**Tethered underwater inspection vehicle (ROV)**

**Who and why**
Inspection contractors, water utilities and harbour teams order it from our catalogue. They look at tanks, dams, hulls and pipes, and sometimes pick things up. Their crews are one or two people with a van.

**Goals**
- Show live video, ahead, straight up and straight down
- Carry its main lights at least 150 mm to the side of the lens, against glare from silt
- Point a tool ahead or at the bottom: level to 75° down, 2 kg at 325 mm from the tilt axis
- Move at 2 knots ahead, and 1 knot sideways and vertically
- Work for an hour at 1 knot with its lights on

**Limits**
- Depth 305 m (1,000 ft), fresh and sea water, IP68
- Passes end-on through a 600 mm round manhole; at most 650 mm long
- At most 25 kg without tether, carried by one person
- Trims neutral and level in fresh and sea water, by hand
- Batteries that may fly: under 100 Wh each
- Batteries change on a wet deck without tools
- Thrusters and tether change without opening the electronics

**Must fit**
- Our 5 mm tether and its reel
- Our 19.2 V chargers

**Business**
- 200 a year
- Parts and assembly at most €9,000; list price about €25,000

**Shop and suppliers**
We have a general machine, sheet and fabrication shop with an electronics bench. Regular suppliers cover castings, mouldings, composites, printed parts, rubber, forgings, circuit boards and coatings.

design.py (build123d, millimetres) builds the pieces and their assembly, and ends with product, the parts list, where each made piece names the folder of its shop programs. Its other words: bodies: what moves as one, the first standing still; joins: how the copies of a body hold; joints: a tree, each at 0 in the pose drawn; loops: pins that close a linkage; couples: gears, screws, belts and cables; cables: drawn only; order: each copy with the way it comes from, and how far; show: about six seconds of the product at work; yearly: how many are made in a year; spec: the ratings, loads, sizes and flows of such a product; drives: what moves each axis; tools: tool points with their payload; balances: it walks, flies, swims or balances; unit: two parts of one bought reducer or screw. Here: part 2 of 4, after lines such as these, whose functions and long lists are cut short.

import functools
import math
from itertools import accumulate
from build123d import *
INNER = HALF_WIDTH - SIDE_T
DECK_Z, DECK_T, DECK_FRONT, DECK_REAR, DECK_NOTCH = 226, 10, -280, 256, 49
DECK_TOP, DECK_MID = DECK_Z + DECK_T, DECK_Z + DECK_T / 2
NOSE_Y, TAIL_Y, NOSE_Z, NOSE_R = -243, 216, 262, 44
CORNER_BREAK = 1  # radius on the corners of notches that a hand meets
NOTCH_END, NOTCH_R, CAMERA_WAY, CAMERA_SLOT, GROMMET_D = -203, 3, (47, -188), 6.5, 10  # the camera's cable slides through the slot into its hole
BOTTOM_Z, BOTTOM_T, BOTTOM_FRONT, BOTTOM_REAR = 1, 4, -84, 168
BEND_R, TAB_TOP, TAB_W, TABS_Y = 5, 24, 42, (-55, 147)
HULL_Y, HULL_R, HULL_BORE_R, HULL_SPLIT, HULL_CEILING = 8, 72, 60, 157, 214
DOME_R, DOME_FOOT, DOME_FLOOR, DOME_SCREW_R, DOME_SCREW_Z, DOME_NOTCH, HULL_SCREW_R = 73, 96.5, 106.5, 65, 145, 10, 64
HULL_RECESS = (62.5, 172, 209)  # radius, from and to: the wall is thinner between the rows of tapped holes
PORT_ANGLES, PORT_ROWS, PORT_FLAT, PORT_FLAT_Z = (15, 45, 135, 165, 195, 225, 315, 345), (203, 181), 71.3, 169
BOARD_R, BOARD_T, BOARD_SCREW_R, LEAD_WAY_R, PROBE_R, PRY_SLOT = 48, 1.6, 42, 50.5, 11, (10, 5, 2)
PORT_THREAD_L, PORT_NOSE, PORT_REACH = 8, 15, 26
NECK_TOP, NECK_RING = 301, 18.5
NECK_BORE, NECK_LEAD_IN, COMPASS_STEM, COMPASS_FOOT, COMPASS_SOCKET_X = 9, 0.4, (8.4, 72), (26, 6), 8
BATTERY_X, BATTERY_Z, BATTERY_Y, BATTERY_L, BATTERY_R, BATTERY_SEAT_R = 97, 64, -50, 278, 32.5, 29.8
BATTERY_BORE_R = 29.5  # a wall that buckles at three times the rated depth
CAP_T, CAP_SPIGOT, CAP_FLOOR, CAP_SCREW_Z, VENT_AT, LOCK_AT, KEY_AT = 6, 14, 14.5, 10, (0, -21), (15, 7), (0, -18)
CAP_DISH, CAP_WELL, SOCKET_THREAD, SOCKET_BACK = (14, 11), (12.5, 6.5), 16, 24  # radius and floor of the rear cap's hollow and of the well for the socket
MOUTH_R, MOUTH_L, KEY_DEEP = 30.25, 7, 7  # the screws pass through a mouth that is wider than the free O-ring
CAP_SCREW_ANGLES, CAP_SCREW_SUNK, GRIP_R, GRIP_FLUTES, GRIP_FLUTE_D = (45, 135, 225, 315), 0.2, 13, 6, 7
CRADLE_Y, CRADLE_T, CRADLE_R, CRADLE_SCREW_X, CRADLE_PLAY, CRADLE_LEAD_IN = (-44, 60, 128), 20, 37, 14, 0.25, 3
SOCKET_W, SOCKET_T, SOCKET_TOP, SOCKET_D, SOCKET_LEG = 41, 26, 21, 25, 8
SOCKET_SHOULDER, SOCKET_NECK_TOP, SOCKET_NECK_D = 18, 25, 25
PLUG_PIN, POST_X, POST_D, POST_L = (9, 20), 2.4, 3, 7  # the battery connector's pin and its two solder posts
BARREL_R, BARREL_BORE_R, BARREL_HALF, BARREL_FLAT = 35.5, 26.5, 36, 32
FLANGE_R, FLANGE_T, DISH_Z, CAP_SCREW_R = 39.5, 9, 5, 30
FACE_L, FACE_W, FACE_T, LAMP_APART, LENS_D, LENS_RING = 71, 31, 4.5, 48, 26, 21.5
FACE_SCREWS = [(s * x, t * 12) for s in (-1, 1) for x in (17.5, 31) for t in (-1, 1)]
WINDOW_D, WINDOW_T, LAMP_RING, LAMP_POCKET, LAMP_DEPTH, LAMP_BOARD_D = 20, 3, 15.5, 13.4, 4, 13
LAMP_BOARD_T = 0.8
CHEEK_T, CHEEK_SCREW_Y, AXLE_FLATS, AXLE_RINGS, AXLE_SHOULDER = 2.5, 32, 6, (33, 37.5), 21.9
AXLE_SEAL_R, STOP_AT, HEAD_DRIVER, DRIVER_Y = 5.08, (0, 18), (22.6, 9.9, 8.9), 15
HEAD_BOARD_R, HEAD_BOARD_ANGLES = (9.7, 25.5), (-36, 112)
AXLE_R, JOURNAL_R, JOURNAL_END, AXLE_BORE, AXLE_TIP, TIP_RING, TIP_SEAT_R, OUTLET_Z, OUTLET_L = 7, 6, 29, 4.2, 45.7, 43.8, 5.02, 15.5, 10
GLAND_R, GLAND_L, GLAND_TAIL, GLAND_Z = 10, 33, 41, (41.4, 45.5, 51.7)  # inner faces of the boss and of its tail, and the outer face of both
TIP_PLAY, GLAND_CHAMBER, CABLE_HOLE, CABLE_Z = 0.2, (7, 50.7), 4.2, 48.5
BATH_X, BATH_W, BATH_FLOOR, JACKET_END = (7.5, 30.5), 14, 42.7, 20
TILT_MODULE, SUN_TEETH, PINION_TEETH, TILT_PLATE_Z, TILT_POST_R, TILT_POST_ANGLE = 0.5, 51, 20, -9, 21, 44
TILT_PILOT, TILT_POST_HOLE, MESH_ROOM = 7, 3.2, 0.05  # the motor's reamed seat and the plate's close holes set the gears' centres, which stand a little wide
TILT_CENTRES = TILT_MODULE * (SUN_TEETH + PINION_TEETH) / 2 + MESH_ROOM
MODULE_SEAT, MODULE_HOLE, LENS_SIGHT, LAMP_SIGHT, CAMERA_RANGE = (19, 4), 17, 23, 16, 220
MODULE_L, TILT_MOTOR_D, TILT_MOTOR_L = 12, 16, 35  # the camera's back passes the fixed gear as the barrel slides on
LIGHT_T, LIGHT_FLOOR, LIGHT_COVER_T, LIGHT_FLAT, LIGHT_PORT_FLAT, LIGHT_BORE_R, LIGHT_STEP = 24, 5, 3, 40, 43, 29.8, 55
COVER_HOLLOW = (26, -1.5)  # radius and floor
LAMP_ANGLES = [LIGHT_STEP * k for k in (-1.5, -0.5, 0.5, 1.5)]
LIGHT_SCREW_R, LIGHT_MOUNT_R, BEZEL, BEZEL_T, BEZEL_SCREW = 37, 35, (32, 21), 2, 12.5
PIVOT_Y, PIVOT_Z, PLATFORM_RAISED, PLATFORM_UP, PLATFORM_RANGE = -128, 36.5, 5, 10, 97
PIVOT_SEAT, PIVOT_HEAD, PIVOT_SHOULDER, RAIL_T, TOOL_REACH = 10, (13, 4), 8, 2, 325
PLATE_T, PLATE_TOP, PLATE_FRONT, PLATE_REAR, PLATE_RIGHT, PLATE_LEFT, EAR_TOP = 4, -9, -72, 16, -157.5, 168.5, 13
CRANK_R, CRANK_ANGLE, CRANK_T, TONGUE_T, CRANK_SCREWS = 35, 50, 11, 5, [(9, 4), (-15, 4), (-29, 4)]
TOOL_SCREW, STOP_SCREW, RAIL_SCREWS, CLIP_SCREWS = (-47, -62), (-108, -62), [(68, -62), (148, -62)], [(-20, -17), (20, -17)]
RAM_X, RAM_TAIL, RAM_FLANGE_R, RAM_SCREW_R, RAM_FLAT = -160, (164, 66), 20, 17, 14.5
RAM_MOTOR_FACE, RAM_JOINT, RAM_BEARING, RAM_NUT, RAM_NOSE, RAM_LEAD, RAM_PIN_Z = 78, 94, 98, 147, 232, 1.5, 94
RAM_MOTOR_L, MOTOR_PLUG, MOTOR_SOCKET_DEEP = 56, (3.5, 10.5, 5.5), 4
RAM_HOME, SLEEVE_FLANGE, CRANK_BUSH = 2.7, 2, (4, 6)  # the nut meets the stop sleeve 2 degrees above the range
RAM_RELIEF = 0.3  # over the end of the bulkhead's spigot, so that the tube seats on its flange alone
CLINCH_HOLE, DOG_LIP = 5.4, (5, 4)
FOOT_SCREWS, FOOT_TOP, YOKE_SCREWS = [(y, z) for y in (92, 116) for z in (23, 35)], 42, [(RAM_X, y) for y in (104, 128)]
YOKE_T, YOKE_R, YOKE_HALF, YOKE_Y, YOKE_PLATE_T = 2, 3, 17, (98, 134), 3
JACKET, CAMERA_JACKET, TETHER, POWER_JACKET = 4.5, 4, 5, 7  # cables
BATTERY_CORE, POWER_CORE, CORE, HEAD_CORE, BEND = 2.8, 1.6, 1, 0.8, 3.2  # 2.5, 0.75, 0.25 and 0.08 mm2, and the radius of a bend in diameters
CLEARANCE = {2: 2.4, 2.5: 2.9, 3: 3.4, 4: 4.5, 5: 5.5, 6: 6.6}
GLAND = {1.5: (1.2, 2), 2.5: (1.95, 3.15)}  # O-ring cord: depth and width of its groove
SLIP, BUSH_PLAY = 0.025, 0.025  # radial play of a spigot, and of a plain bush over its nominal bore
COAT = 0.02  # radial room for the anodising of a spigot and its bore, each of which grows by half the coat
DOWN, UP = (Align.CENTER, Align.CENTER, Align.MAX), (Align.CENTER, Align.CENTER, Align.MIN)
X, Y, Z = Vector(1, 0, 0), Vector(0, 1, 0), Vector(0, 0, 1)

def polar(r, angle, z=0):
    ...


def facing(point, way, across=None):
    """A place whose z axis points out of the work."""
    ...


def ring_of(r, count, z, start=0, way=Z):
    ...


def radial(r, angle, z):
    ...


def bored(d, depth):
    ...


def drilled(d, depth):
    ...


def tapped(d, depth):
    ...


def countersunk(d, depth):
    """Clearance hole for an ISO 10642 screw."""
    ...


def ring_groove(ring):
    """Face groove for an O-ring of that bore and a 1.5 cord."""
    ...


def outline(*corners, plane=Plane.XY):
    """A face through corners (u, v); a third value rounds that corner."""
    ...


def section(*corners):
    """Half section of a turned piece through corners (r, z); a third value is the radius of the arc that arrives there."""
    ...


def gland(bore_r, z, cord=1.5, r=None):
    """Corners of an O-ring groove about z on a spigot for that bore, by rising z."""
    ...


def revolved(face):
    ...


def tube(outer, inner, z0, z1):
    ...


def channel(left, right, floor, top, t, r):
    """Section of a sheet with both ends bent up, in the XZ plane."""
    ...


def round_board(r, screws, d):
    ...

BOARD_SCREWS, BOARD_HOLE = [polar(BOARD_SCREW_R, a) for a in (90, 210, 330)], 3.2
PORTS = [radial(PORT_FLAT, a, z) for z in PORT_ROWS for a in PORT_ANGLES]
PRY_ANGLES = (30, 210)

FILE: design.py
def hull_section():
    # Walls for 31 bar of sea pressure
    return section((HULL_BORE_R + 0.7, HULL_SPLIT), (HULL_R - 0.5, HULL_SPLIT), (HULL_R, HULL_SPLIT + 0.5), (HULL_R, DECK_Z - 0.5), (HULL_R - 0.5, DECK_Z),
            (8, DECK_Z), (8, HULL_CEILING),
                   (HULL_BORE_R, HULL_CEILING), (HULL_BORE_R, HULL_SPLIT + 1.8))


def make_electronics_housing():
    with BuildPart() as hull:
        revolve(hull_section(), Axis.Z)
        r, low, high = HULL_RECESS
        with Locations((0, 0, low)):
            Cylinder(r, high - low, align=UP, mode=Mode.SUBTRACT)
        with Locations([radial(PORT_FLAT, a, PORT_FLAT_Z + 30) for a in PORT_ANGLES]):
            Box(30, 60, 3, align=UP, mode=Mode.SUBTRACT)
        with Locations(PORTS):
            bored(10, 14)
        with Locations((0, 0, DECK_Z)):
            ring_groove(NECK_RING)
        with Locations(ring_of(HULL_SCREW_R, 4, DECK_Z)):
            tapped(5, 11)
        with Locations(ring_of(DOME_SCREW_R, 6, HULL_SPLIT, way=-Z)):
            tapped(4, 9)
        with Locations([facing(p + Z * HULL_CEILING, -Z) for p in BOARD_SCREWS]):
            tapped(3, 7)
    return hull.part


def dome_section():
    r = HULL_BORE_R - 2 * SLIP
    return section((5.1, DOME_FOOT), (15.5, DOME_FOOT), (HULL_R, HULL_SPLIT, -DOME_R), (r, HULL_SPLIT), *gland(HULL_BORE_R, HULL_SPLIT + 5, 2.5, r),
            (r, HULL_SPLIT + 8.5), (r - 0.6, HULL_SPLIT + 9.5),
                   (53, HULL_SPLIT + 9.5), (53, HULL_SPLIT), (14, DOME_FLOOR, 53), (5.1, DOME_FLOOR))


def make_housing_dome():
    with BuildPart() as dome:
        revolve(dome_section(), Axis.Z)
        with BuildSketch(Plane.XY.offset(DOME_SCREW_Z)):
            with PolarLocations(DOME_SCREW_R + 6, 6):
                SlotCenterToCenter(12, DOME_NOTCH)
        extrude(amount=-40, mode=Mode.SUBTRACT)
        with Locations(ring_of(DOME_SCREW_R, 6, DOME_SCREW_Z, way=-Z)):
            bored(CLEARANCE[4], HULL_SPLIT - DOME_SCREW_Z)
        width, reach, high = PRY_SLOT
        with Locations([Rot(0, 0, a) * Pos(HULL_R + width / 2 - reach, 0, HULL_SPLIT) for a in PRY_ANGLES]):
            bored(width, high)  # for a blade that lifts the dome off its seal
    return dome.part


def neck_section():
    r = NECK_BORE / 2
    return section((r + NECK_LEAD_IN, HULL_CEILING), (7, HULL_CEILING), (8, HULL_CEILING + 1), (8, DECK_Z - 3), (6.9, DECK_Z - 3), (6.9, DECK_Z), (12, DECK_Z),
            (12, NECK_TOP - 6), (18, NECK_TOP - 6), (18, NECK_TOP - 0.5), (17.5, NECK_TOP), (r, NECK_TOP), (r, HULL_CEILING + NECK_LEAD_IN))


def make_sensor_neck():
    with BuildPart() as neck:
        revolve(neck_section(), Axis.Z)
        with Locations((0, 0, NECK_TOP)):
            tapped(10, 9)
        with Locations(ring_of(14.5, 6, NECK_TOP)):
            drilled(3.4, 3)  # for a pin spanner
    return neck.part


def compass_outline():
    (stem, top), (foot, low) = COMPASS_STEM, COMPASS_FOOT
    half = [(foot / 2, -low, 1), (foot / 2, 0, 1), (stem / 2, 0, 0.5), (stem / 2, top, 2)]
    return outline(*half, *((-x, y, r) for x, y, r in half[::-1]))


def make_compass_board():
    # Its stem holds the compass at the top of the neck, far from the power wires; its foot lies against the housing's ceiling
    with BuildPart() as board:
        extrude(compass_outline(), BOARD_T, dir=Z)
    return board.part


def make_power_board():
    return round_board(BOARD_R, BOARD_SCREWS, BOARD_HOLE)


def make_control_board():
    return round_board(BOARD_R, BOARD_SCREWS, BOARD_HOLE)


# ---------------------------------------------------------------- battery

def battery_tube_section():
    a, b, seat, mouth = CAP_T, BATTERY_L - CAP_T, BATTERY_SEAT_R, MOUTH_L + 0.3
    steps = [(MOUTH_R + 0.2, 0), (MOUTH_R, 0.5), (MOUTH_R, mouth), (seat, mouth + 1.6), (seat, 16), (BATTERY_BORE_R, 17)]
    return section((BATTERY_R, a), (BATTERY_R, b), *((r, b - z) for r, z in steps), *((r, a + z) for r, z in steps[::-1]))


def cap_screws(z):
    return [radial(BATTERY_R - CAP_SCREW_SUNK, a, z) for a in CAP_SCREW_ANGLES]


def make_battery_tube():
    with BuildPart() as pipe:
        revolve(battery_tube_section(), Axis.Z)
        with Locations(cap_screws(CAP_SCREW_Z) + cap_screws(BATTERY_L - CAP_SCREW_Z)):
            countersunk(2.5, 5)
            Cone(1.12 * 2.5, 1.12 * 2.5 + CAP_SCREW_SUNK, CAP_SCREW_SUNK, align=UP, mode=Mode.SUBTRACT)
    return pipe.part


def cap_rim():
    """Flange and stepped spigot of a battery cap, from its outer face inward."""
    pilot, step, r, end = MOUTH_R - SLIP - COAT, CAP_T + MOUTH_L, BATTERY_SEAT_R - SLIP - COAT, CAP_T + CAP_SPIGOT
    return [(BATTERY_R - 1, 0), (BATTERY_R, 1), (BATTERY_R, CAP_T), (pilot, CAP_T), (pilot, step), (r, step + 0.5), *gland(BATTERY_SEAT_R, end - 3.5, r=r),
            (r, end - 0.8), (r - 0.5, end), (25, end), (25, CAP_FLOOR)]


def cap_threads():
    with Locations([radial(MOUTH_R, a, CAP_SCREW_Z) for a in CAP_SCREW_ANGLES]):
        tapped(2.5, 6.8)


def front_cap_section():
    r, floor = CAP_WELL
    return section((r, 0), *cap_rim(), (SOCKET_THREAD / 2, CAP_FLOOR), (SOCKET_THREAD / 2, floor), (r, floor))


def make_battery_front_cap():
    with BuildPart() as cap:
        revolve(front_cap_section(), Axis.Z)
        cap_threads()
        with Locations(facing((-LOCK_AT[0], LOCK_AT[1], 0), -Z)):
            tapped(4, 6)
        with Locations(facing(KEY_AT, -Z)):
            drilled(4, KEY_DEEP + 1)  # for the dowel that turns the battery to its lock screw before the plug enters
    return cap.part


def rear_cap_section():
    return section((0, -22), (GRIP_R - 1, -22), (GRIP_R, -21), (GRIP_R, -14), (9, -14), (9, -9), (GRIP_R, -9), (GRIP_R, 0), *cap_rim(),
            (CAP_DISH[0], CAP_FLOOR), CAP_DISH, (0, CAP_DISH[1]))


def make_battery_rear_cap():
    with BuildPart() as cap:
        revolve(rear_cap_section(), Axis.Z)
        cap_threads()
        with Locations(facing(VENT_AT, -Z)):
            bored(10, CAP_T + CAP_SPIGOT)
        with Locations(ring_of(GRIP_R + 1, GRIP_FLUTES, -22, way=-Z)):
            bored(GRIP_FLUTE_D, 9)
    return cap.part


PACK_Z, PACK_L, PAD_T, PACK_BOARD_Y = CAP_T + CAP_SPIGOT, 231, 10, 13


def make_cell_pack():
    """Three rings of six 18650 cells between two end frames, the protection board ahead of them, beside the socket's leads."""
    with BuildPart() as pack:
        for z, length in ((0, 4), (22, 5), (92, 2), (159, 2), (226, 5)):
            with Locations((0, 0, z)):
                Cylinder(BATTERY_BORE_R - 0.3, length, align=UP)
        with Locations((0, PACK_BOARD_Y)):
            Box(30, 10, 23, align=(Align.CENTER, Align.MIN, Align.MIN))
        Cylinder(12, 4, align=UP, mode=Mode.SUBTRACT)
        with Locations((0, 0, 26)), PolarLocations(18.8, 6):
            Cylinder(9.1, 201, align=UP)
    return pack.part


def make_cell_pad():
    # Keeps the cells against the front cap
    with BuildPart() as pad:
        Cylinder(BATTERY_BORE_R - 0.5, PAD_T, align=UP)
        with Locations((*VENT_AT, PAD_T)):
            Box(12, 30, 2 * PAD_T, mode=Mode.SUBTRACT)  # lets the vent breathe
    return pad.part


FOOT_DROP = BOTTOM_Z + BOTTOM_T - BATTERY_Z


def cradle_outline():
    with BuildSketch() as ring:
        Circle(CRADLE_R)
        add(outline((-21, FOOT_DROP), (21, FOOT_DROP), (21, -20), (-21, -20)))
        fillet([v for v in ring.vertices() if FOOT_DROP + 1 < v.Y < -20], 8)
        Circle(BATTERY_R + CRADLE_PLAY, mode=Mode.SUBTRACT)
    return ring.sketch


def make_battery_cradle():
    with BuildPart() as cradle:
        extrude(cradle_outline(), CRADLE_T)
        bore = BATTERY_R + CRADLE_PLAY
        Cone(bore + CRADLE_LEAD_IN, bore, CRADLE_LEAD_IN, align=UP, mode=Mode.SUBTRACT)
        with Locations([facing((s * CRADLE_SCREW_X, FOOT_DROP, CRADLE_T / 2), -Y) for s in (-1, 1)]):
            tapped(4, 13)
    return cradle.part


def socket_outline():
    w, leg = SOCKET_W / 2, SOCKET_W / 2 - SOCKET_LEG
    return outline((-w, FOOT_DROP), (-leg, FOOT_DROP), (-leg, -23, 5.5), (leg, -23, 5.5), (leg, FOOT_DROP), (w, FOOT_DROP), (w, SOCKET_TOP, 11), (-w, SOCKET_TOP, 11))


SOCKET_NECK, PLUG_SEAT = facing((0, SOCKET_NECK_TOP, -SOCKET_T / 2), Y), facing((0, 0, -SOCKET_T), -Z, X)
CHAMBER_L = SOCKET_T - PORT_THREAD_L
POTTED_CORES = [(Vector(s * 1.5, SOCKET_NECK_TOP - PORT_THREAD_L, -SOCKET_T / 2), Vector(s * POST_X, POST_D / 2, -SOCKET_T / 2)) for s in (-1, 1)]


def make_socket_bracket():
    """Its front face is z = 0. The cable's cores are soldered to the plug's posts in the open chamber, which is then filled with resin."""
    with BuildPart() as bracket:
        extrude(socket_outline(), SOCKET_T, dir=-Z)
        split(bisect_by=Plane.ZX.offset(SOCKET_SHOULDER), keep=Keep.BOTTOM)
        with Locations(SOCKET_NECK):
            Cylinder(SOCKET_NECK_D / 2, SOCKET_NECK_TOP - SOCKET_SHOULDER, align=DOWN)
            bored(10, PORT_THREAD_L + 1)
            bored(9, SOCKET_NECK_TOP)
        bored(SOCKET_D, CHAMBER_L)
        with Locations(PLUG_SEAT):
            bored(10, PORT_THREAD_L)
        with Locations(LOCK_AT, (-LOCK_AT[0], LOCK_AT[1]), KEY_AT):
            bored(CLEARANCE[4], SOCKET_T)
        with Locations(facing((*KEY_AT, -SOCKET_T), -Z)):
            Cone(CLEARANCE[4] / 2, CLEARANCE[4] / 2 + 1.25, 1.25, align=DOWN, mode=Mode.SUBTRACT)
        with Locations([facing((s * (SOCKET_W - SOCKET_LEG) / 2, FOOT_DROP, -SOCKET_T / 2), -Y) for s in (-1, 1)]):
            tapped(4, 13)
    return bracket.part

def make_battery_plug():
    """The vehicle's half, which is dead while no battery is in; its three ring contacts mate at any angle, and the third is strapped to minus."""
    r, tip = PLUG_PIN[0] / 2 - 0.05, PLUG_PIN[1]
    with BuildPart() as plug:
        revolve(section((0, -PORT_THREAD_L), (5, -PORT_THREAD_L), (5, 0), (r, 0), (r, tip - 1.5), (r - 1, tip), (0, tip)), Axis.Z)
        with BuildSketch():
            RegularPolygon(8, 6, major_radius=False)
        extrude(amount=3)
        with Locations([(s * POST_X, 0, -PORT_THREAD_L) for s in (-1, 1)]):
            Cylinder(POST_D / 2, POST_L, align=DOWN)
    return plug.part


def make_battery_potting():
    with BuildPart() as resin:
        Cylinder(SOCKET_D / 2 - SLIP, CHAMBER_L, align=DOWN)
        with Locations(SOCKET_NECK * Pos(0, 0, -PORT_THREAD_L)):
            Cylinder(4.5 - SLIP, PORT_THREAD_L, align=DOWN)
        with Locations(PLUG_SEAT):
            add(make_battery_plug(), mode=Mode.SUBTRACT)
        for start, end in POTTED_CORES:
            with Locations(facing(start + (start - end) / 20, start - end)):
                bored(BATTERY_CORE + 2 * SLIP, 1.1 * (start - end).length)
    return resin.part


def make_battery_socket():
    """The battery's half: its contacts lie deep in the bore, behind a rubber lip that closes as the pin leaves. Its flange seats on z = 0."""
    (well, floor), r, bore = CAP_WELL, SOCKET_THREAD / 2, PLUG_PIN[0] / 2
    inside, back, bottom = floor - CAP_FLOOR, floor - SOCKET_BACK, floor - PLUG_PIN[1] - 0.5
    with BuildPart() as socket:
        revolve(section((0, back), (r - 1, back), (r - 1, inside), (r, inside), (r, 0), (well - 0.5, 0), (well - 0.5, 3), (bore + 1.5, 3), (bore, 1), (bore, bottom), (0, bottom)), Axis.Z)
        with Locations(ring_of(9.5, 2, 3)):
            bored(2.5, 2)  # for a pin spanner
    return socket.part


# ---------------------------------------------------------------- camera head

def barrel_section():
    r, z = BARREL_BORE_R, BARREL_HALF
    return section((r + 0.4, -z), (BARREL_R, -z), (BARREL_R, z), (r + 0.4, z), (r, z - 1), (r, 1 - z))


FACE = facing((BARREL_FLAT, 0, 0), X, Z)
LAMPS = [(-LAMP_APART / 2, 0), (LAMP_APART / 2, 0)]


def end_screws(z, way=Z):
    """Between the arms of the cheeks, so that a driver reaches them with the cable cheek on."""
    return ring_of(CAP_SCREW_R, 4, z, 45, way)


def lamp_seat(depth):
    """Pocket for a lamp board with its wire hole, ringed by the window's seal."""
    ring_groove(LAMP_RING)
    bored(LAMP_POCKET, LAMP_DEPTH)
    bored(5.5, depth)


def make_camera_barrel():
    with BuildPart() as barrel:
        revolve(barrel_section(), Axis.Z)
        with Locations(FACE):
            Box(80, 40, 5, align=UP, mode=Mode.SUBTRACT)
            ring_groove(LENS_RING)
            bored(*MODULE_SEAT)
            bored(MODULE_HOLE, 12)
            with Locations(LAMPS):
                lamp_seat(9)
            with Locations(FACE_SCREWS):
                tapped(2.5, 4.5)
        with Locations(end_screws(BARREL_HALF) + end_screws(-BARREL_HALF, -Z)):
            tapped(3, 8)
    return barrel.part


def make_face_plate():
    with BuildPart() as plate:
        with BuildSketch():
            RectangleRounded(FACE_L, FACE_W, 3.5)
        extrude(amount=FACE_T)
        for spots, window, sight in (([(0, 0)], LENS_D, LENS_SIGHT), (LAMPS, WINDOW_D, LAMP_SIGHT)):
            with Locations(spots):
                Cylinder(window / 2 + 0.1, WINDOW_T, align=UP, mode=Mode.SUBTRACT)
                with Locations((0, 0, FACE_T)):
                    bored(sight, FACE_T)
                    Cone(sight / 2, sight / 2 + 0.8, 0.8, align=DOWN, mode=Mode.SUBTRACT)
        with Locations([(x, y, FACE_T) for x, y in FACE_SCREWS]):
            bored(5, 2.2)
            bored(CLEARANCE[2.5], FACE_T)
    return plate.part


def make_lamp_window():
    return tube(WINDOW_D, 0, 0, WINDOW_T)


def make_lamp_board():
    return tube(LAMP_BOARD_D, 0, 0, LAMP_BOARD_T)


def make_pod_lamp_board():
    return tube(LAMP_BOARD_D, 0, 0, LAMP_BOARD_T)


def make_camera_module():
    """Lens and sensor in one barrel, with its lead at the back; z = 0 is its seat."""
    return revolved(section((0, -MODULE_L), (8.45, -MODULE_L), (8.45, 0), (9.45, 0), (9.45, 3.6), (7.5, 3.6), (7, 2.4), (5.5, 2.4), (5.5, 3.2), (4, 3.2), (4, 2.2), (0, 3, -11)))


def head_board_outline():
    (inner, outer), (first, last) = HEAD_BOARD_R, HEAD_BOARD_ANGLES
    with BuildSketch() as board:
        Circle(outer)
        Circle(inner, mode=Mode.SUBTRACT)
        add(outline((0, 0), *(tuple(polar(4 * outer, a))[:2] for a in (first, (first + last) / 2, last))), mode=Mode.INTERSECT)
        fillet(board.vertices(), 1)
    return board.sketch


def make_head_board():
    # Lies on the left end cap, and has a keyed socket for each lead in the head
    with BuildPart() as board:
        extrude(head_board_outline(), BOARD_T, dir=Z)
    return board.part


TILT_POSTS = [polar(TILT_POST_R, 180 + s * TILT_POST_ANGLE) for s in (-1, 1)]
CAP_INSIDE = -7


def end_cap_section():
    r = BARREL_BORE_R - SLIP
    return section((JOURNAL_R + 1.3, -13), (JOURNAL_R + 3, -13), (JOURNAL_R + 3, CAP_INSIDE), (r - 0.4, CAP_INSIDE), (r, CAP_INSIDE + 0.6), *gland(BARREL_BORE_R, -3.8), (r, 0), (FLANGE_R - 1, 0),
            (FLANGE_R, 1), (FLANGE_R, FLANGE_T - 1),
                   (FLANGE_R - 1, FLANGE_T), (35.5, FLANGE_T), (35.5, DISH_Z), (AXLE_SEAL_R, DISH_Z), (AXLE_SEAL_R, -4.5),
                   (JOURNAL_R, -6.8), (JOURNAL_R + 1, -6.8), (JOURNAL_R + 1, -12.7))


def make_camera_end_cap():
    with BuildPart() as cap:
        revolve(end_cap_section(), Axis.Z)
        with Locations(end_screws(DISH_Z)):
            countersunk(3, DISH_Z)
        with Locations((*STOP_AT, DISH_Z)):
            tapped(4, 6.1)  # the right cap's stop meets the cheek 16 degrees beyond the range, and zeroes the encoder
        with Locations([facing(p + Z * CAP_INSIDE, -Z) for p in TILT_POSTS]):
            tapped(3, 7)
    return cap.part


AXLE_END, AXLE_STEP, SUN_Z, SUN_SCREW_Z, SUN_HUB_R = DECK_NOTCH - 0.1, DECK_NOTCH - CHEEK_T, -21, -13.2, AXLE_R + 3.5


def axle_section():
    # Stands still between the cheeks; two O-rings at each end seal the head, and pass freely through the wider bushes
    r, journal, bore = 5 - SLIP, JOURNAL_R - SLIP, AXLE_BORE / 2
    half = [(AXLE_R, AXLE_SHOULDER), (journal, AXLE_SHOULDER), (journal, JOURNAL_END - 0.4), (journal - 0.4, JOURNAL_END), (r, JOURNAL_END),
            *(corner for z in AXLE_RINGS for corner in gland(AXLE_SEAL_R, z, r=r))]
    return section((0, -AXLE_END), (r - 0.4, -AXLE_END), (r, 0.4 - AXLE_END), *[(r, -z) for r, z in half[::-1]], *half, *gland(TIP_SEAT_R, TIP_RING, r=r),
                   (r, AXLE_TIP - 0.4), (r - 0.4, AXLE_TIP), (bore + 1, AXLE_TIP), (bore, AXLE_TIP - 1), (bore, OUTLET_Z - 2), (0, OUTLET_Z - 2 - 0.6 * bore))


def make_camera_axle():
    with BuildPart() as axle:
        revolve(axle_section(), Axis.Z)
        with Locations([(s * (AXLE_FLATS / 2 + 2), 0, -AXLE_STEP - 2) for s in (-1, 1)]):
            Box(4, 12, 4, mode=Mode.SUBTRACT)
        with Locations((-AXLE_R - 1.5, 0, SUN_SCREW_Z)):
            Box(4, 12, 6, mode=Mode.SUBTRACT)  # flat for the gear's set screw
        with Locations(facing((0, 0, -AXLE_END), -Z)):
            tapped(4, 7)
        with BuildSketch(Plane.YZ):
            with Locations((0, OUTLET_Z)):
                SlotOverall(OUTLET_L, 5, rotation=90)  # the cores leave here for the head board
        extrude(amount=AXLE_R, mode=Mode.SUBTRACT)
    return axle.part


def gear_outline(teeth):
    """Involute teeth of 20 degrees, one of them on +x."""
    pitch_r = TILT_MODULE * teeth / 2
    base, root, tip = pitch_r * math.cos(math.radians(20)), pitch_r - 1.25 * TILT_MODULE, pitch_r + TILT_MODULE

    def half_angle(r):
        involute = [math.tan(a) - a for a in (math.radians(20), math.acos(min(base / r, 1)))]
        return math.degrees(math.pi / (2 * teeth) - BACKLASH / (2 * pitch_r) + involute[0] - involute[1] + (0.08 / r if r == root else 0))

    with BuildSketch() as wheel:
        with BuildLine():
            for k in range(teeth):
                a, step = 360 * k / teeth, 360 / teeth
                rise, fall = ([polar(r, a + s * half_angle(r)) for r in (root, pitch_r, tip)] for s in (-1, 1))
                ThreePointArc(*rise)
                Line(rise[-1], fall[-1])
                ThreePointArc(*fall)
                Line(fall[0], polar(root, a + step - half_angle(root)))
        make_face()
    return wheel.sketch


GEAR_W, BACKLASH = 4.5, 0.05


def sun_section():
    tip = TILT_MODULE * (SUN_TEETH / 2 + 1)
    return section((AXLE_R + 0.01, SUN_Z), (tip, SUN_Z), (tip, SUN_Z + GEAR_W), (SUN_HUB_R, SUN_Z + GEAR_W), (SUN_HUB_R, SUN_Z + 10.8), (AXLE_R + 0.01, SUN_Z + 10.8))


def pinion_section():
    tip = TILT_MODULE * (PINION_TEETH / 2 + 1)
    return section((1.5, SUN_Z), (tip, SUN_Z), (tip, SUN_Z + GEAR_W + 0.5), (4.2, SUN_Z + GEAR_W + 0.5), (4.2, SUN_Z + 9.5), (1.5, SUN_Z + 9.5))


def gear(blank, teeth, width, hub_r, screw, screw_z):
    with BuildPart() as wheel:
        revolve(blank, Axis.Z)
        with BuildSketch(Plane.XY.offset(SUN_Z)):
            Circle(20)
            add(gear_outline(teeth), mode=Mode.SUBTRACT)
        extrude(amount=width, mode=Mode.SUBTRACT)
        with Locations(radial(hub_r, 180, screw_z)):
            bored(screw, hub_r)
    return wheel.part


PINION_SCREW_Z = SUN_Z + 7.3


def make_fixed_gear():
    return gear(sun_section(), SUN_TEETH, GEAR_W, SUN_HUB_R, 3, SUN_SCREW_Z)


def make_tilt_pinion():
    return gear(pinion_section(), PINION_TEETH, GEAR_W + 0.5, 4.2, 2, PINION_SCREW_Z)


TILT_MOTOR_SCREWS = [(-TILT_CENTRES, s * 6.5) for s in (-1, 1)]


def tilt_plate_outline():
    with BuildSketch() as plate:
        Circle(25.8)
        with Locations((-30 - 10.5, 0)):
            Rectangle(60, 60, mode=Mode.INTERSECT)
        fillet(plate.vertices(), 2)
        with Locations((-TILT_CENTRES, 0)):
            Circle(TILT_PILOT / 2, mode=Mode.SUBTRACT)
    return plate.sketch


def make_tilt_motor_plate():
    with BuildPart() as plate:
        extrude(tilt_plate_outline(), 2)
        with Locations([p + Z * 2 for p in TILT_POSTS]):
            bored(TILT_POST_HOLE, 2)
        with Locations([(x, y, 2) for x, y in TILT_MOTOR_SCREWS]):
            bored(CLEARANCE[2], 2)
    return plate.part


def gear_motor(d, length, boss, shaft, screws):
    """Case of a planetary gear motor with its encoder; its face is z = 0."""
    r, step = d / 2, -0.4 * length
    with BuildPart() as case:
        revolve(section((0, -length), (r - 1.5, -length), (r - 1.5, 6 - length), (r - 0.2, 6 - length), (r - 0.2, step), (r, step), (r, 0), (boss / 2, 0), (boss / 2, 1.5),
                        (shaft / 2 + 0.03, 1.5), (shaft / 2 + 0.03, -5), (0, -5)), Axis.Z)
        with Locations(screws):
            bored(2, 4.5)
    return case.part


def plug_outline():
    """A six-pole plug with its key."""
    with BuildSketch() as plug:
        Rectangle(*MOTOR_PLUG[:2])
        with Locations((MOTOR_PLUG[0] / 2, 0)):
            Rectangle(1.6, 2)
    return plug.sketch


def make_motor_plug():
    with BuildPart() as plug:
        extrude(plug_outline(), MOTOR_PLUG[2], dir=-Z)
    return plug.part


def make_actuator_motor():
    with BuildPart() as motor:
        add(gear_motor(22, RAM_MOTOR_L, 10, 4, RAM_MOTOR_SCREWS))
        extrude(Pos(0, 0, -RAM_MOTOR_L) * plug_outline(), MOTOR_SOCKET_DEEP, dir=Z, mode=Mode.SUBTRACT)
    return motor.part


def motor_shaft(d, length):
    with BuildPart() as shaft:
        revolve(section((0, -4.95), (d / 2 - 0.01, -4.95), (d / 2 - 0.01, length), (0, length)), Axis.Z)
        with Locations((0.5 - d / 2, 0, 2.5)):
            Box(2, d, length, align=(Align.MAX, Align.CENTER, Align.MIN), mode=Mode.SUBTRACT)
    return shaft.part


CHEEK_SCREWS = [(k * CHEEK_SCREW_Y, DECK_MID - NOSE_Z) for k in (-1, 1)]


def cheek_outline():
    w, foot = CHEEK_SCREW_Y + 4.5, DECK_Z - NOSE_Z
    return outline((-w, foot, 2), (w, foot, 2), (w, foot + 10, 2), (10, foot + 12, 5), (10, 10, 9.9), (-10, 10, 9.9), (-10, foot + 12, 5), (-w, foot + 10, 2))


def make_camera_cheek():
    with BuildPart() as cheek:
        with BuildSketch():
            add(cheek_outline())
            RectangleRounded(AXLE_FLATS + 0.3, 10.3, 0.5, mode=Mode.SUBTRACT)
        extrude(amount=CHEEK_T)
        with Locations([(y, z, CHEEK_T) for y, z in CHEEK_SCREWS]):
            bored(CLEARANCE[3], CHEEK_T)
    return cheek.part


def gland_outline(length):
    return outline((-GLAND_R, -GLAND_R, GLAND_R - 0.1), (length, -GLAND_R, 3), (length, GLAND_R, 3), (-GLAND_R, GLAND_R, GLAND_R - 0.1))


def cable_cheek_outline():
    w, foot, r = CHEEK_SCREW_Y + 4.5, DECK_Z - NOSE_Z, GLAND_R
    return outline((-w, foot, 2), (w, foot, 2), (w, foot + 10, 2), (r, foot + 12, 5.5), (r, -r, 5.5), (GLAND_TAIL, -r, 3), (GLAND_TAIL, r, 3), (-r, r, r - 0.1),
                   (-r, foot + 12, 5.5), (-w, foot + 10, 2))


def bath_outline():
    with BuildSketch(Plane.XY.offset(BATH_FLOOR - AXLE_STEP)) as bath:
        with Locations((sum(BATH_X) / 2, 0)):
            RectangleRounded(BATH_X[1] - BATH_X[0], BATH_W, 3.5)
    return bath.sketch


CABLE_CHEEK, CABLE_ENTRY = facing((0, 0, AXLE_STEP), Z, -X), facing((GLAND_TAIL, 0, CABLE_Z - AXLE_STEP), X)
CORE_SPOTS = [(0.75 * row, 0.87 * (k - (count - 1) / 2)) for row, count in ((-1, 3), (0, 4), (1, 3)) for k in range(count)]  # the ten cores in their jacket


def make_cable_cheek():
    """The left cheek; x runs aft. Its boss seals on the axle's tip and holds the open bath in which the cable is potted; its tail leads the cable past the turning rim."""
    low, tail, high = (z - AXLE_STEP for z in GLAND_Z)
    with BuildPart() as cheek:
        extrude(cable_cheek_outline(), CHEEK_T, dir=Z)
        for z, length in ((low, GLAND_L), (tail, GLAND_TAIL)):
            extrude(Pos(0, 0, z) * gland_outline(length), high - z, dir=Z)
        extrude(bath_outline(), GLAND_Z[2] - BATH_FLOOR, dir=Z, mode=Mode.SUBTRACT)
        with Locations(facing((0, 0, low), -Z)):
            bored(2 * TIP_SEAT_R, AXLE_TIP + TIP_PLAY - GLAND_Z[0])
            bored(GLAND_CHAMBER[0], GLAND_CHAMBER[1] - GLAND_Z[0])
            Cone(TIP_SEAT_R, TIP_SEAT_R + 0.6, 0.6, align=DOWN, mode=Mode.SUBTRACT)
        with Locations(CABLE_ENTRY):
            bored(CABLE_HOLE, GLAND_TAIL)
        with Locations([(y, z, CHEEK_T) for y, z in CHEEK_SCREWS]):
            bored(CLEARANCE[3], CHEEK_T)
    return cheek.part


def potted_way(u, v):
    """One core across the bath. Where the cores lie apart they are bared and tinned solid, so that no water creeps along them."""
    z = CABLE_Z - AXLE_STEP
    close, apart = (v, z + u), (3.5 * v, z + 2 * u - 1.2)
    return [Vector(JACKET_END - run, *spot) for run, spot in ((0, close), (1.4, close), (4.9, apart), (7.6, apart), (11.1, close), (JACKET_END - BATH_X[0], close))]


def make_cable_potting():
    """Fills the bath round the jacket's end and each core; the sea presses it into its seat."""
    with BuildPart() as resin:
        extrude(bath_outline(), GLAND_Z[2] - BATH_FLOOR, dir=Z)
        with Locations(CABLE_ENTRY):
            bored(CAMERA_JACKET, GLAND_TAIL - JACKET_END)
        for spot in CORE_SPOTS:
            way = potted_way(*spot)
            with BuildLine() as core:
                FilletPolyline(way, radius=BEND * HEAD_CORE)
            with BuildSketch(Plane(way[0], z_dir=-X)):
                Circle(HEAD_CORE / 2)
            sweep(path=core.wire(), mode=Mode.SUBTRACT)
    return resin.part


# ---------------------------------------------------------------- light pod

LAMP_FACES = [radial(LIGHT_FLAT, a, LIGHT_T / 2) for a in LAMP_ANGLES]
LIGHT_PORT = radial(LIGHT_PORT_FLAT, 180, LIGHT_T / 2)
LIGHT_SCREWS = [polar(LIGHT_SCREW_R, LIGHT_STEP * k) for k in range(-2, 3)]
BEZEL_SCREWS = [(-BEZEL_SCREW, 0), (BEZEL_SCREW, 0)]


def light_flats():
    with Locations(*LAMP_FACES, LIGHT_PORT):
        Box(40, 80, 6, align=UP, mode=Mode.SUBTRACT)


def light_section():
    r = LIGHT_BORE_R
    return section((0, 0), (NOSE_R, 0), (NOSE_R, LIGHT_T), (r + 0.4, LIGHT_T), (r, LIGHT_T - 1), (r, LIGHT_FLOOR), (0, LIGHT_FLOOR))


def make_light_pod():
    with BuildPart() as pod:
        revolve(light_section(), Axis.Z)
        light_flats()
        with Locations(LAMP_FACES):
            bored(WINDOW_D + 0.2, WINDOW_T)
            with Locations((0, 0, -WINDOW_T)):
                lamp_seat(14)
            with Locations(BEZEL_SCREWS):
                tapped(2, 4.8)
        with Locations(LIGHT_PORT):
            bored(10, 9)
            bored(9, 20)
        with Locations([p + Z * LIGHT_T for p in LIGHT_SCREWS]):
            tapped(3, 6)
        with Locations([facing(polar(LIGHT_MOUNT_R, k * LIGHT_STEP), -Z) for k in (-2, 0, 2)]):
            tapped(4, 7.1)  # each side of the vehicle uses two
    return pod.part


def light_cover_section():
    r = LIGHT_BORE_R - SLIP - COAT
    return section((0, COVER_HOLLOW[1]), COVER_HOLLOW, (COVER_HOLLOW[0], -5.5), (r - 0.4, -5.5), (r, -5), *gland(LIGHT_BORE_R, -2.8, r=r), (r, 0), (NOSE_R, 0), (NOSE_R, LIGHT_COVER_T - 0.5),
            (NOSE_R - 0.5, LIGHT_COVER_T), (0, LIGHT_COVER_T))


def make_light_cover():
    with BuildPart() as cover:
        revolve(light_cover_section(), Axis.Z)
        light_flats()
        with Locations([p + Z * LIGHT_COVER_T for p in LIGHT_SCREWS]):
            bored(CLEARANCE[3], LIGHT_COVER_T)
    return cover.part


def bezel_outline():
    with BuildSketch() as oval:
        Ellipse(BEZEL[0] / 2, BEZEL[1] / 2)
        Circle(8.4, mode=Mode.SUBTRACT)
    return oval.sketch


def make_lamp_bezel():
    with BuildPart() as bezel:
        extrude(bezel_outline(), BEZEL_T)
        with Locations([(x, y, BEZEL_T) for x, y in BEZEL_SCREWS]):
            countersunk(2, BEZEL_T)
    return bezel.part


# ---------------------------------------------------------------- tool platform; its pieces lie about the pivot axis, level

PLATFORM = Pos(0, PIVOT_Y, PIVOT_Z) * Rot(-PLATFORM_RAISED, 0, 0)
CRANK_PIN = polar(CRANK_R, CRANK_ANGLE)
ROD_PIN = (PLATFORM * Pos(RAM_X, CRANK_PIN.X, CRANK_PIN.Y)).position
RAM_WAY = ROD_PIN - Vector(RAM_X, *RAM_TAIL)
RAM, RAM_L = facing((RAM_X, *RAM_TAIL), RAM_WAY, X), RAM_WAY.length
EAR = [(PLATE_REAR, 0), (PLATE_REAR, EAR_TOP, 11), (-36, EAR_TOP, 6), (-44, -2, 3), (PLATE_FRONT, -2)]  # cut down where the front trim screw comes through


def tool_plate_cutouts():
    with BuildSketch() as holes:
        with Locations((0, -42), (0, 6)), GridLocations(20, 1, 13, 1):
            Circle(2.75)
        with Locations([(x, -20) for x in (-115, -60, 60, 115)]):
            SlotOverall(42, 14)
        with Locations([(x, PLATE_FRONT) for x in (-130, -85, -20, 20, 45, 110)]):
            SlotOverall(14, 6)
    return holes.sketch


def make_tool_plate():
    floor = PLATE_TOP - PLATE_T
    with BuildPart() as plate:
        extrude(channel(PLATE_RIGHT, PLATE_LEFT, floor, EAR_TOP, PLATE_T, BEND_R), 80, both=True)
        extrude(outline((PLATE_FRONT, floor), (PLATE_REAR, floor), *EAR, plane=Plane.YZ), 200, both=True, mode=Mode.INTERSECT)
        extrude(tool_plate_cutouts(), 20, dir=-Z, mode=Mode.SUBTRACT)
        fillet(plate.edges(Select.LAST).filter_by(Axis.Z).group_by(Axis.Y)[0], CORNER_BREAK)
        with Locations([(x, y, PLATE_TOP) for x, y in [STOP_SCREW, *RAIL_SCREWS, *CLIP_SCREWS]]):
            bored(4, PLATE_T)
        with Locations((*TOOL_SCREW, PLATE_TOP)):
            bored(CLINCH_HOLE, PLATE_T)
        with Locations([facing((PLATE_RIGHT, y, z), -X) for y, z in CRANK_SCREWS]):
            bored(CLEARANCE[4], PLATE_T)
        with Locations(facing((PLATE_LEFT, 0, 0), X), facing((PLATE_RIGHT, 0, 0), -X)):
            bored(5.1, PLATE_T)
    return plate.part


def crank_outline():
    across, eye = polar(1, CRANK_ANGLE + 90), 6
    waist = polar(18, CRANK_ANGLE) - across * eye  # the rear edge runs straight this far, to clear the clevis with the platform down
    with BuildSketch() as crank:
        with BuildLine():
            Polyline((-4, 12), CRANK_PIN + across * eye)
            ThreePointArc(CRANK_PIN + across * eye, polar(CRANK_R + eye, CRANK_ANGLE), CRANK_PIN - across * eye)
            Polyline(CRANK_PIN - across * eye, waist, (waist.X, -4), (7, -14), (-14, -14), (-37, -3), (-37, 12), (-4, 12))
        make_face()
        fillet([v for v in crank.vertices() if Vector(v).dot(CRANK_PIN) < 0.9 * CRANK_R ** 2], 6)
    return crank.sketch


TONGUE_R = 20


def make_crank():
    """Its face toward the side plate is z = 0; x runs forward."""
    with BuildPart() as crank:
        extrude(crank_outline().mirror(Plane.YZ), CRANK_T, dir=-Z)
        with Locations((-CRANK_PIN.X, CRANK_PIN.Y)):
            bored(2 * TONGUE_R, CRANK_T - TONGUE_T)
            bored(CRANK_BUSH[1], CRANK_T)
        bored(5, CRANK_T)
        with Locations([(-y, z) for y, z in CRANK_SCREWS]):
            bored(4, CRANK_T)
    return crank.part


def make_tool_rail():
    (x0, _), (x1, _) = RAIL_SCREWS
    with BuildPart() as rail:
        with BuildSketch():
            RectangleRounded(x1 - x0 + 20, 18, 3)
            SlotOverall(50, 6, mode=Mode.SUBTRACT)
            with GridLocations(x1 - x0, 1, 2, 1):
                Circle(CLEARANCE[4] / 2, mode=Mode.SUBTRACT)
        extrude(amount=RAIL_T)
    return rail.part


def dog_section():
    """Its lip draws a tool's foot down on the plate."""
    r, high = DOG_LIP
    return section((2.25, 0), (r, 0), (r, high), (7.5, high), (7.5, 7.5), (7, 8), (2.25, 8))


def make_tool_dog():
    return revolved(dog_section())


def make_tool_junction():
    """Moulded tee that brings the sonar and grabber lines to the platform; z = 0 is the plate."""
    with BuildPart() as tee:
        with Locations((0, 0, 11)):
            Cylinder(11, 58, rotation=(0, 90, 0))
            Cylinder(7, 92, rotation=(0, 90, 0))
        Box(23, 24, 27, align=UP)
        with Locations((0, 0, 27)):
            Box(27, 14, 1.5, align=UP)
            Cylinder(3, 7, align=UP)
            with GridLocations(21, 1, 2, 1):
                Cylinder(2, 5, align=UP)
    return tee.part


def make_saddle_clip(d, width, reach, screw):
    """Half saddle about the x axis, its foot ahead."""
    r, toe = d / 2, -reach - screw - 1
    with BuildPart() as clip:
        with BuildSketch(Plane.YZ):
            add(outline((toe, 0), (-r, 0), (-r, d, r - 0.1), (r, d, r - 0.1), (r, 2), (r + 1, 2), (r + 1, d + 1, r + 0.9), (-r - 1, d + 1, r + 0.9), (-r - 1, 1), (toe, 1)))
        extrude(amount=width / 2, both=True)
        with Locations((0, -reach, 1)):
            bored(CLEARANCE[screw], 1)
    return clip.part


# ---------------------------------------------------------------- actuator; z runs forward from the tail pin

RAM_SCREWS = [polar(RAM_SCREW_R, 45 + 90 * k) for k in range(4)]
RAM_MOTOR_SCREWS = [polar(7.5, a) for a in (0, 180)]
RAM_END, RAM_FLOOR, RAM_FLAT_END, RAM_STEP, RAM_MOTOR_BACK = -16, 5, 62, 168, RAM_MOTOR_FACE - RAM_MOTOR_L


def ram_housing_section():
    return section((2.75, RAM_END), (13.5, RAM_END), (15.5, RAM_END + 2), (15.5, RAM_JOINT - 6), (RAM_FLANGE_R, RAM_JOINT - 6), (RAM_FLANGE_R, RAM_JOINT),
            (12.9, RAM_JOINT), (12.5, RAM_JOINT - 1),
                   (12.5, RAM_FLOOR), (2.75, RAM_FLOOR))


def make_actuator_housing():
    with BuildPart() as housing:
        revolve(ram_housing_section(), Axis.Z)
        with Locations([facing((s * RAM_FLAT, 0, 0), X * s, Z) for s in (-1, 1)]):
            Box(2 * RAM_FLAT_END, 20, 3, align=UP, mode=Mode.SUBTRACT)
            tapped(4, 6.5)
        with Locations(facing((0, 0, RAM_END), -Z)):
            tapped(10, 8.5)
        with Locations([p + Z * RAM_JOINT for p in RAM_SCREWS]):
            bored(2.5, 6)
    return housing.part


def ram_bulkhead_section():
    # Holds the gear motor and the screw's bearing
    a, b, end = 12.5 - SLIP, 14 - SLIP, RAM_BEARING + 7
    return section((5.05, RAM_MOTOR_FACE), (a - 0.4, RAM_MOTOR_FACE), (a, RAM_MOTOR_FACE + 0.6), *gland(12.5, RAM_JOINT - 4), (a, RAM_JOINT),
            (RAM_FLANGE_R, RAM_JOINT), (RAM_FLANGE_R, RAM_BEARING),
                   (b, RAM_BEARING), *gland(14, RAM_BEARING + 3.5), (b, end - 0.6), (b - 0.4, end), (11.3, end), (11, end - 0.5), (11, RAM_BEARING), (9.75, RAM_BEARING),
                   (9.75, RAM_MOTOR_FACE + 4), (5.05, RAM_MOTOR_FACE + 4))


def make_actuator_bulkhead():
    with BuildPart() as bulkhead:
        revolve(ram_bulkhead_section(), Axis.Z)
        with Locations([p + Z * RAM_BEARING for p in RAM_SCREWS]):
            bored(CLEARANCE[2.5], RAM_BEARING - RAM_JOINT)
        with Locations([p + Z * (RAM_MOTOR_FACE + 4) for p in RAM_MOTOR_SCREWS]):
            bored(CLEARANCE[2], 4)
    return bulkhead.part


def ram_tube_section():
    z = RAM_BEARING
    return section((14.4, z), (RAM_FLANGE_R, z), (RAM_FLANGE_R, z + 9.5), (RAM_FLANGE_R - 0.5, z + 10), (13, z + 10), (13, RAM_STEP), (12.5, RAM_STEP + 1),
            (12.5, RAM_NOSE), (10.9, RAM_NOSE), (10.5, RAM_NOSE - 1),
                   (10.5, RAM_NOSE - 6), (9.5, RAM_NOSE - 6), (9.5, RAM_NOSE - 19), (9.25, RAM_NOSE - 19), (9.25, z + 7 + SLEEVE_FLANGE),
                   (11, z + 7 + SLEEVE_FLANGE), (11, z + 7 + RAM_RELIEF), (14, z + 7 + RAM_RELIEF), (14, z + 1))


def make_actuator_tube():
    with BuildPart() as pipe:
        revolve(ram_tube_section(), Axis.Z)
        with Locations((0, 0, RAM_NOSE)):
            bored(20, 16)
        with Locations([p + Z * (RAM_BEARING + 10) for p in RAM_SCREWS]):
            bored(CLEARANCE[2.5], 10)
    return pipe.part


def sleeve_section():
    # Clamps the bearing's outer ring, and stops the nut with the platform raised: that zeroes the encoder, on deck too
    z, end = RAM_BEARING + 7, RAM_NUT - RAM_HOME
    return section((9.5, z), (10.9, z), (10.9, z + SLEEVE_FLANGE), (9.15, z + SLEEVE_FLANGE), (9.15, end - 0.5), (8.65, end), (7, end), (7, z + 0.5), (9.5, z + 0.5))


def make_stop_sleeve():
    return revolved(sleeve_section())


ROD_RINGS = (RAM_NOSE + 2, RAM_NOSE + 6.5)


def ram_nose_section():
    # Guides and seals the rod; the nut meets its inner end 1.5 degrees below the range
    z, r, bore = RAM_NOSE, 10.5 - 2 * SLIP, 6.05
    depth, width = GLAND[1.5]
    seals = [corner for s in ROD_RINGS[::-1] for corner in ((bore, s + width / 2), (6 + depth, s + width / 2), (6 + depth, s - width / 2), (bore, s - width / 2))]
    return section((bore, z - 14), (9.3, z - 14), (10, z - 13.3), (10, z - 7.8), (9.2, z - 7.8), (9.2, z - 5.8), (r, z - 5.8), *gland(10.5, z - 3, r=r), (r, z),
            (15, z), (15, z + 14), (14, z + 15), (bore, z + 15), *seals)

def make_actuator_nose():
    return revolved(ram_nose_section())


ROD_BACK, ROD_BORE, CLEVIS_DEEP, CLEVIS_L, CLEVIS_STUD = RAM_NUT + 12, 58, 19, 23, 8
ROD_FRONT = round(RAM_L - CLEVIS_L, 2)
FORK_CUTS = [(0, TONGUE_T + 0.4, CLEVIS_DEEP), (-7.7, 5.4, 7), (7.7, 5.4, 7)]  # the slot and two flats: middle, width and reach behind the pin


def rod_section():
    # The seals go on over its tapered front end, before the clevis
    r = 6 - SLIP
    return section((4.25, ROD_BACK), (5.3, ROD_BACK), (r, ROD_BACK + 0.7), (r, ROD_FRONT - 1.5), (r - 0.5, ROD_FRONT), (0, ROD_FRONT),
                   (0, ROD_BACK + ROD_BORE + 2.55), (4.25, ROD_BACK + ROD_BORE))


def make_actuator_rod():
    with BuildPart() as rod:
        revolve(rod_section(), Axis.Z)
        with Locations((0, 0, ROD_FRONT)):
            tapped(6, CLEVIS_STUD + 1.5)
    return rod.part


def clevis_section():
    r, back = 5.9, ROD_FRONT - CLEVIS_STUD
    return section((0, back), (2.3, back), (3, back + 0.7), (3, ROD_FRONT - 2), (2.3, ROD_FRONT - 2), (2.3, ROD_FRONT), (r - 0.4, ROD_FRONT), (r, ROD_FRONT + 0.4),
                   (r, RAM_L + 4.5), (r - 1.5, RAM_L + 6), (0, RAM_L + 6))


def make_rod_clevis():
    with BuildPart() as clevis:
        revolve(clevis_section(), Axis.Z)
        with BuildSketch(Plane.XZ):
            for x, width, deep in FORK_CUTS:
                with Locations((x, RAM_L - deep)):
                    RectangleRounded(width, 40, 2.5, align=(Align.CENTER, Align.MIN))
        extrude(amount=7, both=True, mode=Mode.SUBTRACT)
        with Locations(facing((6, 0, RAM_L), X)):
            bored(4, 12)
    return clevis.part


def coupler_section():
    # Takes the motor's flatted shaft at one end and is pinned to the screw at the other
    return section((1.5, RAM_MOTOR_FACE + 4.5), (5.25, RAM_MOTOR_FACE + 4.5), (5.25, RAM_BEARING), (3, RAM_BEARING), (3, RAM_BEARING - 9), (1.5, RAM_BEARING - 9))


def d_bore():
    """Fits the gear motor's 4 mm shaft with its flat."""
    with BuildSketch() as hole:
        Circle(2.02)
        with Locations((-3.53, 0)):
            Rectangle(4, 6, mode=Mode.SUBTRACT)
    return hole.sketch


def make_screw_coupler():
    with BuildPart() as coupler:
        revolve(coupler_section(), Axis.Z)
        extrude(d_bore(), RAM_BEARING, mode=Mode.SUBTRACT)
        with Locations(radial(6, 90, RAM_PIN_Z)):
            bored(2, 12)
    return coupler.part


def make_lead_screw():
    z = RAM_BEARING
    with BuildPart() as screw:
        revolve(section((0, z - 8), (2.99, z - 8), (2.99, z), (4, z), (4, z + 7), (5.75, z + 7), (5.75, z + 10), (3.98, z + 10), (3.98, RAM_NUT + 64), (0, RAM_NUT + 64)), Axis.Z)
        with Locations(radial(4, 90, RAM_PIN_Z)):
            bored(2, 8)
    return screw.part


def make_lead_nut():
    return revolved(section((4, RAM_NUT), (9.1, RAM_NUT), (9.1, ROD_BACK + 8), (6, ROD_BACK + 8), (6, ROD_BACK), (4, ROD_BACK)))


def foot_outline():
    return outline((87, 17, 3), (122, 17, 3), (122, 26, 5.5), (YOKE_Y[1], 26, 3), (YOKE_Y[1], FOOT_TOP), (87, FOOT_TOP))


FOOT_T = 24


def make_actuator_foot():
    """Its face on the side plate is z = 0; x runs forward."""
    with BuildPart() as foot:
        extrude(foot_outline().mirror(Plane.YZ), FOOT_T, dir=-Z)
        with Locations([(-y, z) for y, z in FOOT_SCREWS]):
            tapped(4, 11.2)
        with Locations([facing((-y, FOOT_TOP, -INNER - x), Y) for x, y in YOKE_SCREWS]):
            tapped(4, 9)
    return foot.part


def yoke_cheek():
    """Side of the yoke in (y, z), from the end of its bend upward."""
    (y0, y1), z = YOKE_Y, FOOT_TOP + YOKE_T + YOKE_R
    with BuildSketch() as cheek:
        add(outline((y0, z), (y1, z), (y1, z + 1), (175, 58, 7), (170, 79, 7), (136, 79, 5), (y0, z + 4)))
        add(outline((122, 56, 1.5), (152, 60, 1.5), (141, 73, 1.5)), mode=Mode.SUBTRACT)
    return cheek.sketch


def make_actuator_yoke():
    with BuildPart() as yoke:
        extrude(channel(RAM_X - YOKE_HALF, RAM_X + YOKE_HALF, FOOT_TOP, 80, YOKE_T, YOKE_R), 200, both=True)
        with BuildSketch(Plane.YZ):
            add(yoke_cheek())
            with Locations((YOKE_Y[0], FOOT_TOP)):
                Rectangle(YOKE_Y[1] - YOKE_Y[0], YOKE_T + YOKE_R, align=Align.MIN)
        extrude(amount=-200, mode=Mode.INTERSECT)
        with Locations(facing((RAM_X + YOKE_HALF, *RAM_TAIL), X)):
            bored(8, 2 * YOKE_HALF)
        with Locations([(x, y, FOOT_TOP + YOKE_T) for x, y in YOKE_SCREWS]):
            bored(CLEARANCE[4], YOKE_T)
    return yoke.part


def make_yoke_plate():
    # Holds the yoke's floor down right out to its bends
    with BuildPart() as plate:
        with BuildSketch():
            with Locations((RAM_X, sum(YOKE_Y) / 2)):
                RectangleRounded(2 * (YOKE_HALF - YOKE_T - YOKE_R), YOKE_Y[1] - YOKE_Y[0], 2)
        extrude(amount=YOKE_PLATE_T)
        with Locations([(x, y, YOKE_PLATE_T) for x, y in YOKE_SCREWS]):
            countersunk(4, YOKE_PLATE_T)
    return plate.part


# ---------------------------------------------------------------- standard parts

def socket_recess(across, depth, z):
    with BuildSketch(Plane.XY.offset(z), mode=Mode.PRIVATE) as key:
        RegularPolygon(across / 2, 6, major_radius=False)
    extrude(key.sketch, depth, dir=-Z, mode=Mode.SUBTRACT)


def make_screw(standard, d, length):
    shank = [(0, -length), (0.4 * d, -length), (d / 2, 0.1 * d - length)]
    cap = {2: 3.8, 2.5: 4.5, 3: 5.5, 4: 7}.get(d, 0) / 2
    head, top, key = {
        "ISO4762": ([(d / 2, 0), (cap, 0), (cap, 0.9 * d), (cap - 0.08 * d, d), (0, d)], d, 0.8 * d),
        "ISO7380": ([(d / 2, 0), (0.95 * d, 0), (0.95 * d, 0.08 * d), (0.39 * d, 0.55 * d, -1.1 * d), (0, 0.55 * d)], 0.55 * d, 0.63 * d),
        "FLANGED": ([(d / 2, 0), (1.18 * d, 0), (1.18 * d, 0.2 * d), (0.85 * d, 0.2 * d), (0.39 * d, 0.55 * d, -1.1 * d), (0, 0.55 * d)], 0.55 * d, 0.63 * d),
        "ISO10642": ([(d / 2, -0.62 * d), (1.12 * d, 0), (0, 0)], 0, 0.63 * d),
        "ISO4026": ([(d / 2, 0), (0, 0)], 0, 0.48 * d),
        "TAPPING": ([(d / 2, 0), (2.75, 0), (2.75, 1.4), (1.8, 2.4), (0, 2.4)], 2.4, 2),
    }[standard]
    with BuildPart() as screw:
        revolve(section(*([(0, -length), (0.3, -length), (d / 2, 2.3 - length)] if standard == "TAPPING" else shank), *head), Axis.Z)
        socket_recess(key, 0.42 * d, top)
    return screw.part


def make_shoulder_screw(d, length, thread, thread_l, head_d, head_h):
    r = d / 2 - 0.015
    with BuildPart() as screw:
        revolve(section((0, -length - thread_l), (thread / 2, -length - thread_l), (thread / 2, -length), (r, -length), (r, 0), (head_d / 2, 0),
                (head_d / 2, head_h - 0.4), (head_d / 2 - 0.4, head_h), (0, head_h)), Axis.Z)
        socket_recess(0.75 * thread, 0.7 * head_h, head_h)
    return screw.part


def make_thumb_screw(d, length, head_d, head_h, collar=0):
    with BuildPart() as screw:
        with BuildSketch(Plane.XY.offset(collar)):
            Circle(head_d / 2)
            with PolarLocations(head_d / 2, 24):
                Rectangle(0.5, 0.5, rotation=45, mode=Mode.SUBTRACT)
        extrude(amount=head_h)
        Cylinder(d / 2, length, align=DOWN)
        if collar:
            Cylinder(4.5, 5, align=UP)
            Cylinder(2.8, collar, align=UP)
    return screw.part


def make_lock_nut(d, across, hexagon, height):
    with BuildPart() as nut:
        with BuildSketch():
            RegularPolygon(across / 2, 6, major_radius=False)
        extrude(amount=hexagon)
        Cylinder(0.46 * across, height, align=UP)
        Cylinder(d / 2, height, align=UP, mode=Mode.SUBTRACT)
    return nut.part


def make_standoff(length):
    with BuildPart() as post:
        with BuildSketch():
            RegularPolygon(2.75, 6, major_radius=False)
        extrude(amount=length)
        Cylinder(1.5, 6, align=DOWN)
        with Locations((0, 0, length)):
            bored(3, min(8, length - 2))
    return post.part


def make_clinch_nut():
    with BuildPart() as nut:
        Cylinder(4, 4, align=UP)
        Cylinder(CLINCH_HOLE / 2, 3, align=DOWN)
        Cylinder(2, 10, mode=Mode.SUBTRACT)
    return nut.part


def make_block(length, width, height):
    with BuildPart() as block:
        Box(length, width, height, align=UP)
    return block.part


def make_o_ring(bore, cord):
    with BuildPart() as ring:
        Torus((bore + cord) / 2, cord / 2)
    return ring.part


def make_bush(bore, outer, length, flange):
    """Flanged plain bush; the flange seats on z = 0."""
    return revolved(section((bore / 2 + BUSH_PLAY, 1 - length), (outer / 2 - 0.3, 1 - length), (outer / 2, 1.6 - length), (outer / 2, 0), (flange / 2, 0),
            (flange / 2, 1), (bore / 2 + BUSH_PLAY, 1)))


def make_penetrator(cable_d):
    """M10 x 1 cable penetrator with a face seal and a moulded boot."""
    r = cable_d / 2 + 0.1
    return revolved(section((r, -8), (5, -8), (5, 0), (8.5, 0), (8.5, 8), (9, 8), (9, 10), (7, 10), (6, 13), (r + 1.4, 15), (r + 1, 20), (r, 20)))


def make_tall_penetrator(cable_d):
    """The same with a potting cup under its boot."""
    r = cable_d / 2 + 0.1
    return revolved(section((r, -8), (5, -8), (5, 0), (10, 0), (10, 12), (9, 13), (8.5, 13), (8.5, 15), (7, 15), (6, 18), (r + 1.3, 20), (r + 1, 23), (r, 23)))


def make_split_grommet():
    """Opens at its slit to go round the laid cable."""
    with BuildPart() as grommet:
        add(make_bush(6, GROMMET_D, DECK_T + 1, GROMMET_D + 3))
        Box(GROMMET_D, 0.2, 3 * DECK_T, align=(Align.MIN, Align.CENTER, Align.CENTER), mode=Mode.SUBTRACT)
    return grommet.part


def make_port_socket():
    """Bulkhead connector, M10 x 1 with a face seal; its wires pass the tapped hole with bare crimp contacts, which then click into the board's plug."""
    with BuildPart() as socket:
        revolve(section((0, -PORT_THREAD_L), (5, -PORT_THREAD_L), (5, 0), (6, 0), (6, PORT_NOSE - 0.5), (5.5, PORT_NOSE), (0, PORT_NOSE)), Axis.Z)
        with BuildSketch():
            RegularPolygon(8, 6, major_radius=False)
        extrude(amount=5)
    return socket.part


def make_cable_plug():
    """Keyed cable plug under a ribbed locking sleeve; z = 0 is the housing's flat."""
    with BuildPart() as plug:
        revolve(section((6, 7), (8.5, 7), (9, 7.5), (9, 18), (8, 19), (6, 19), (4.5, PORT_REACH), (0, PORT_REACH), (0, PORT_NOSE), (6, PORT_NOSE)), Axis.Z)
        with Locations((0, 0, 19)), PolarLocations(9, 12):
            Box(1.6, 2, 9, align=DOWN, mode=Mode.SUBTRACT)
    return plug.part
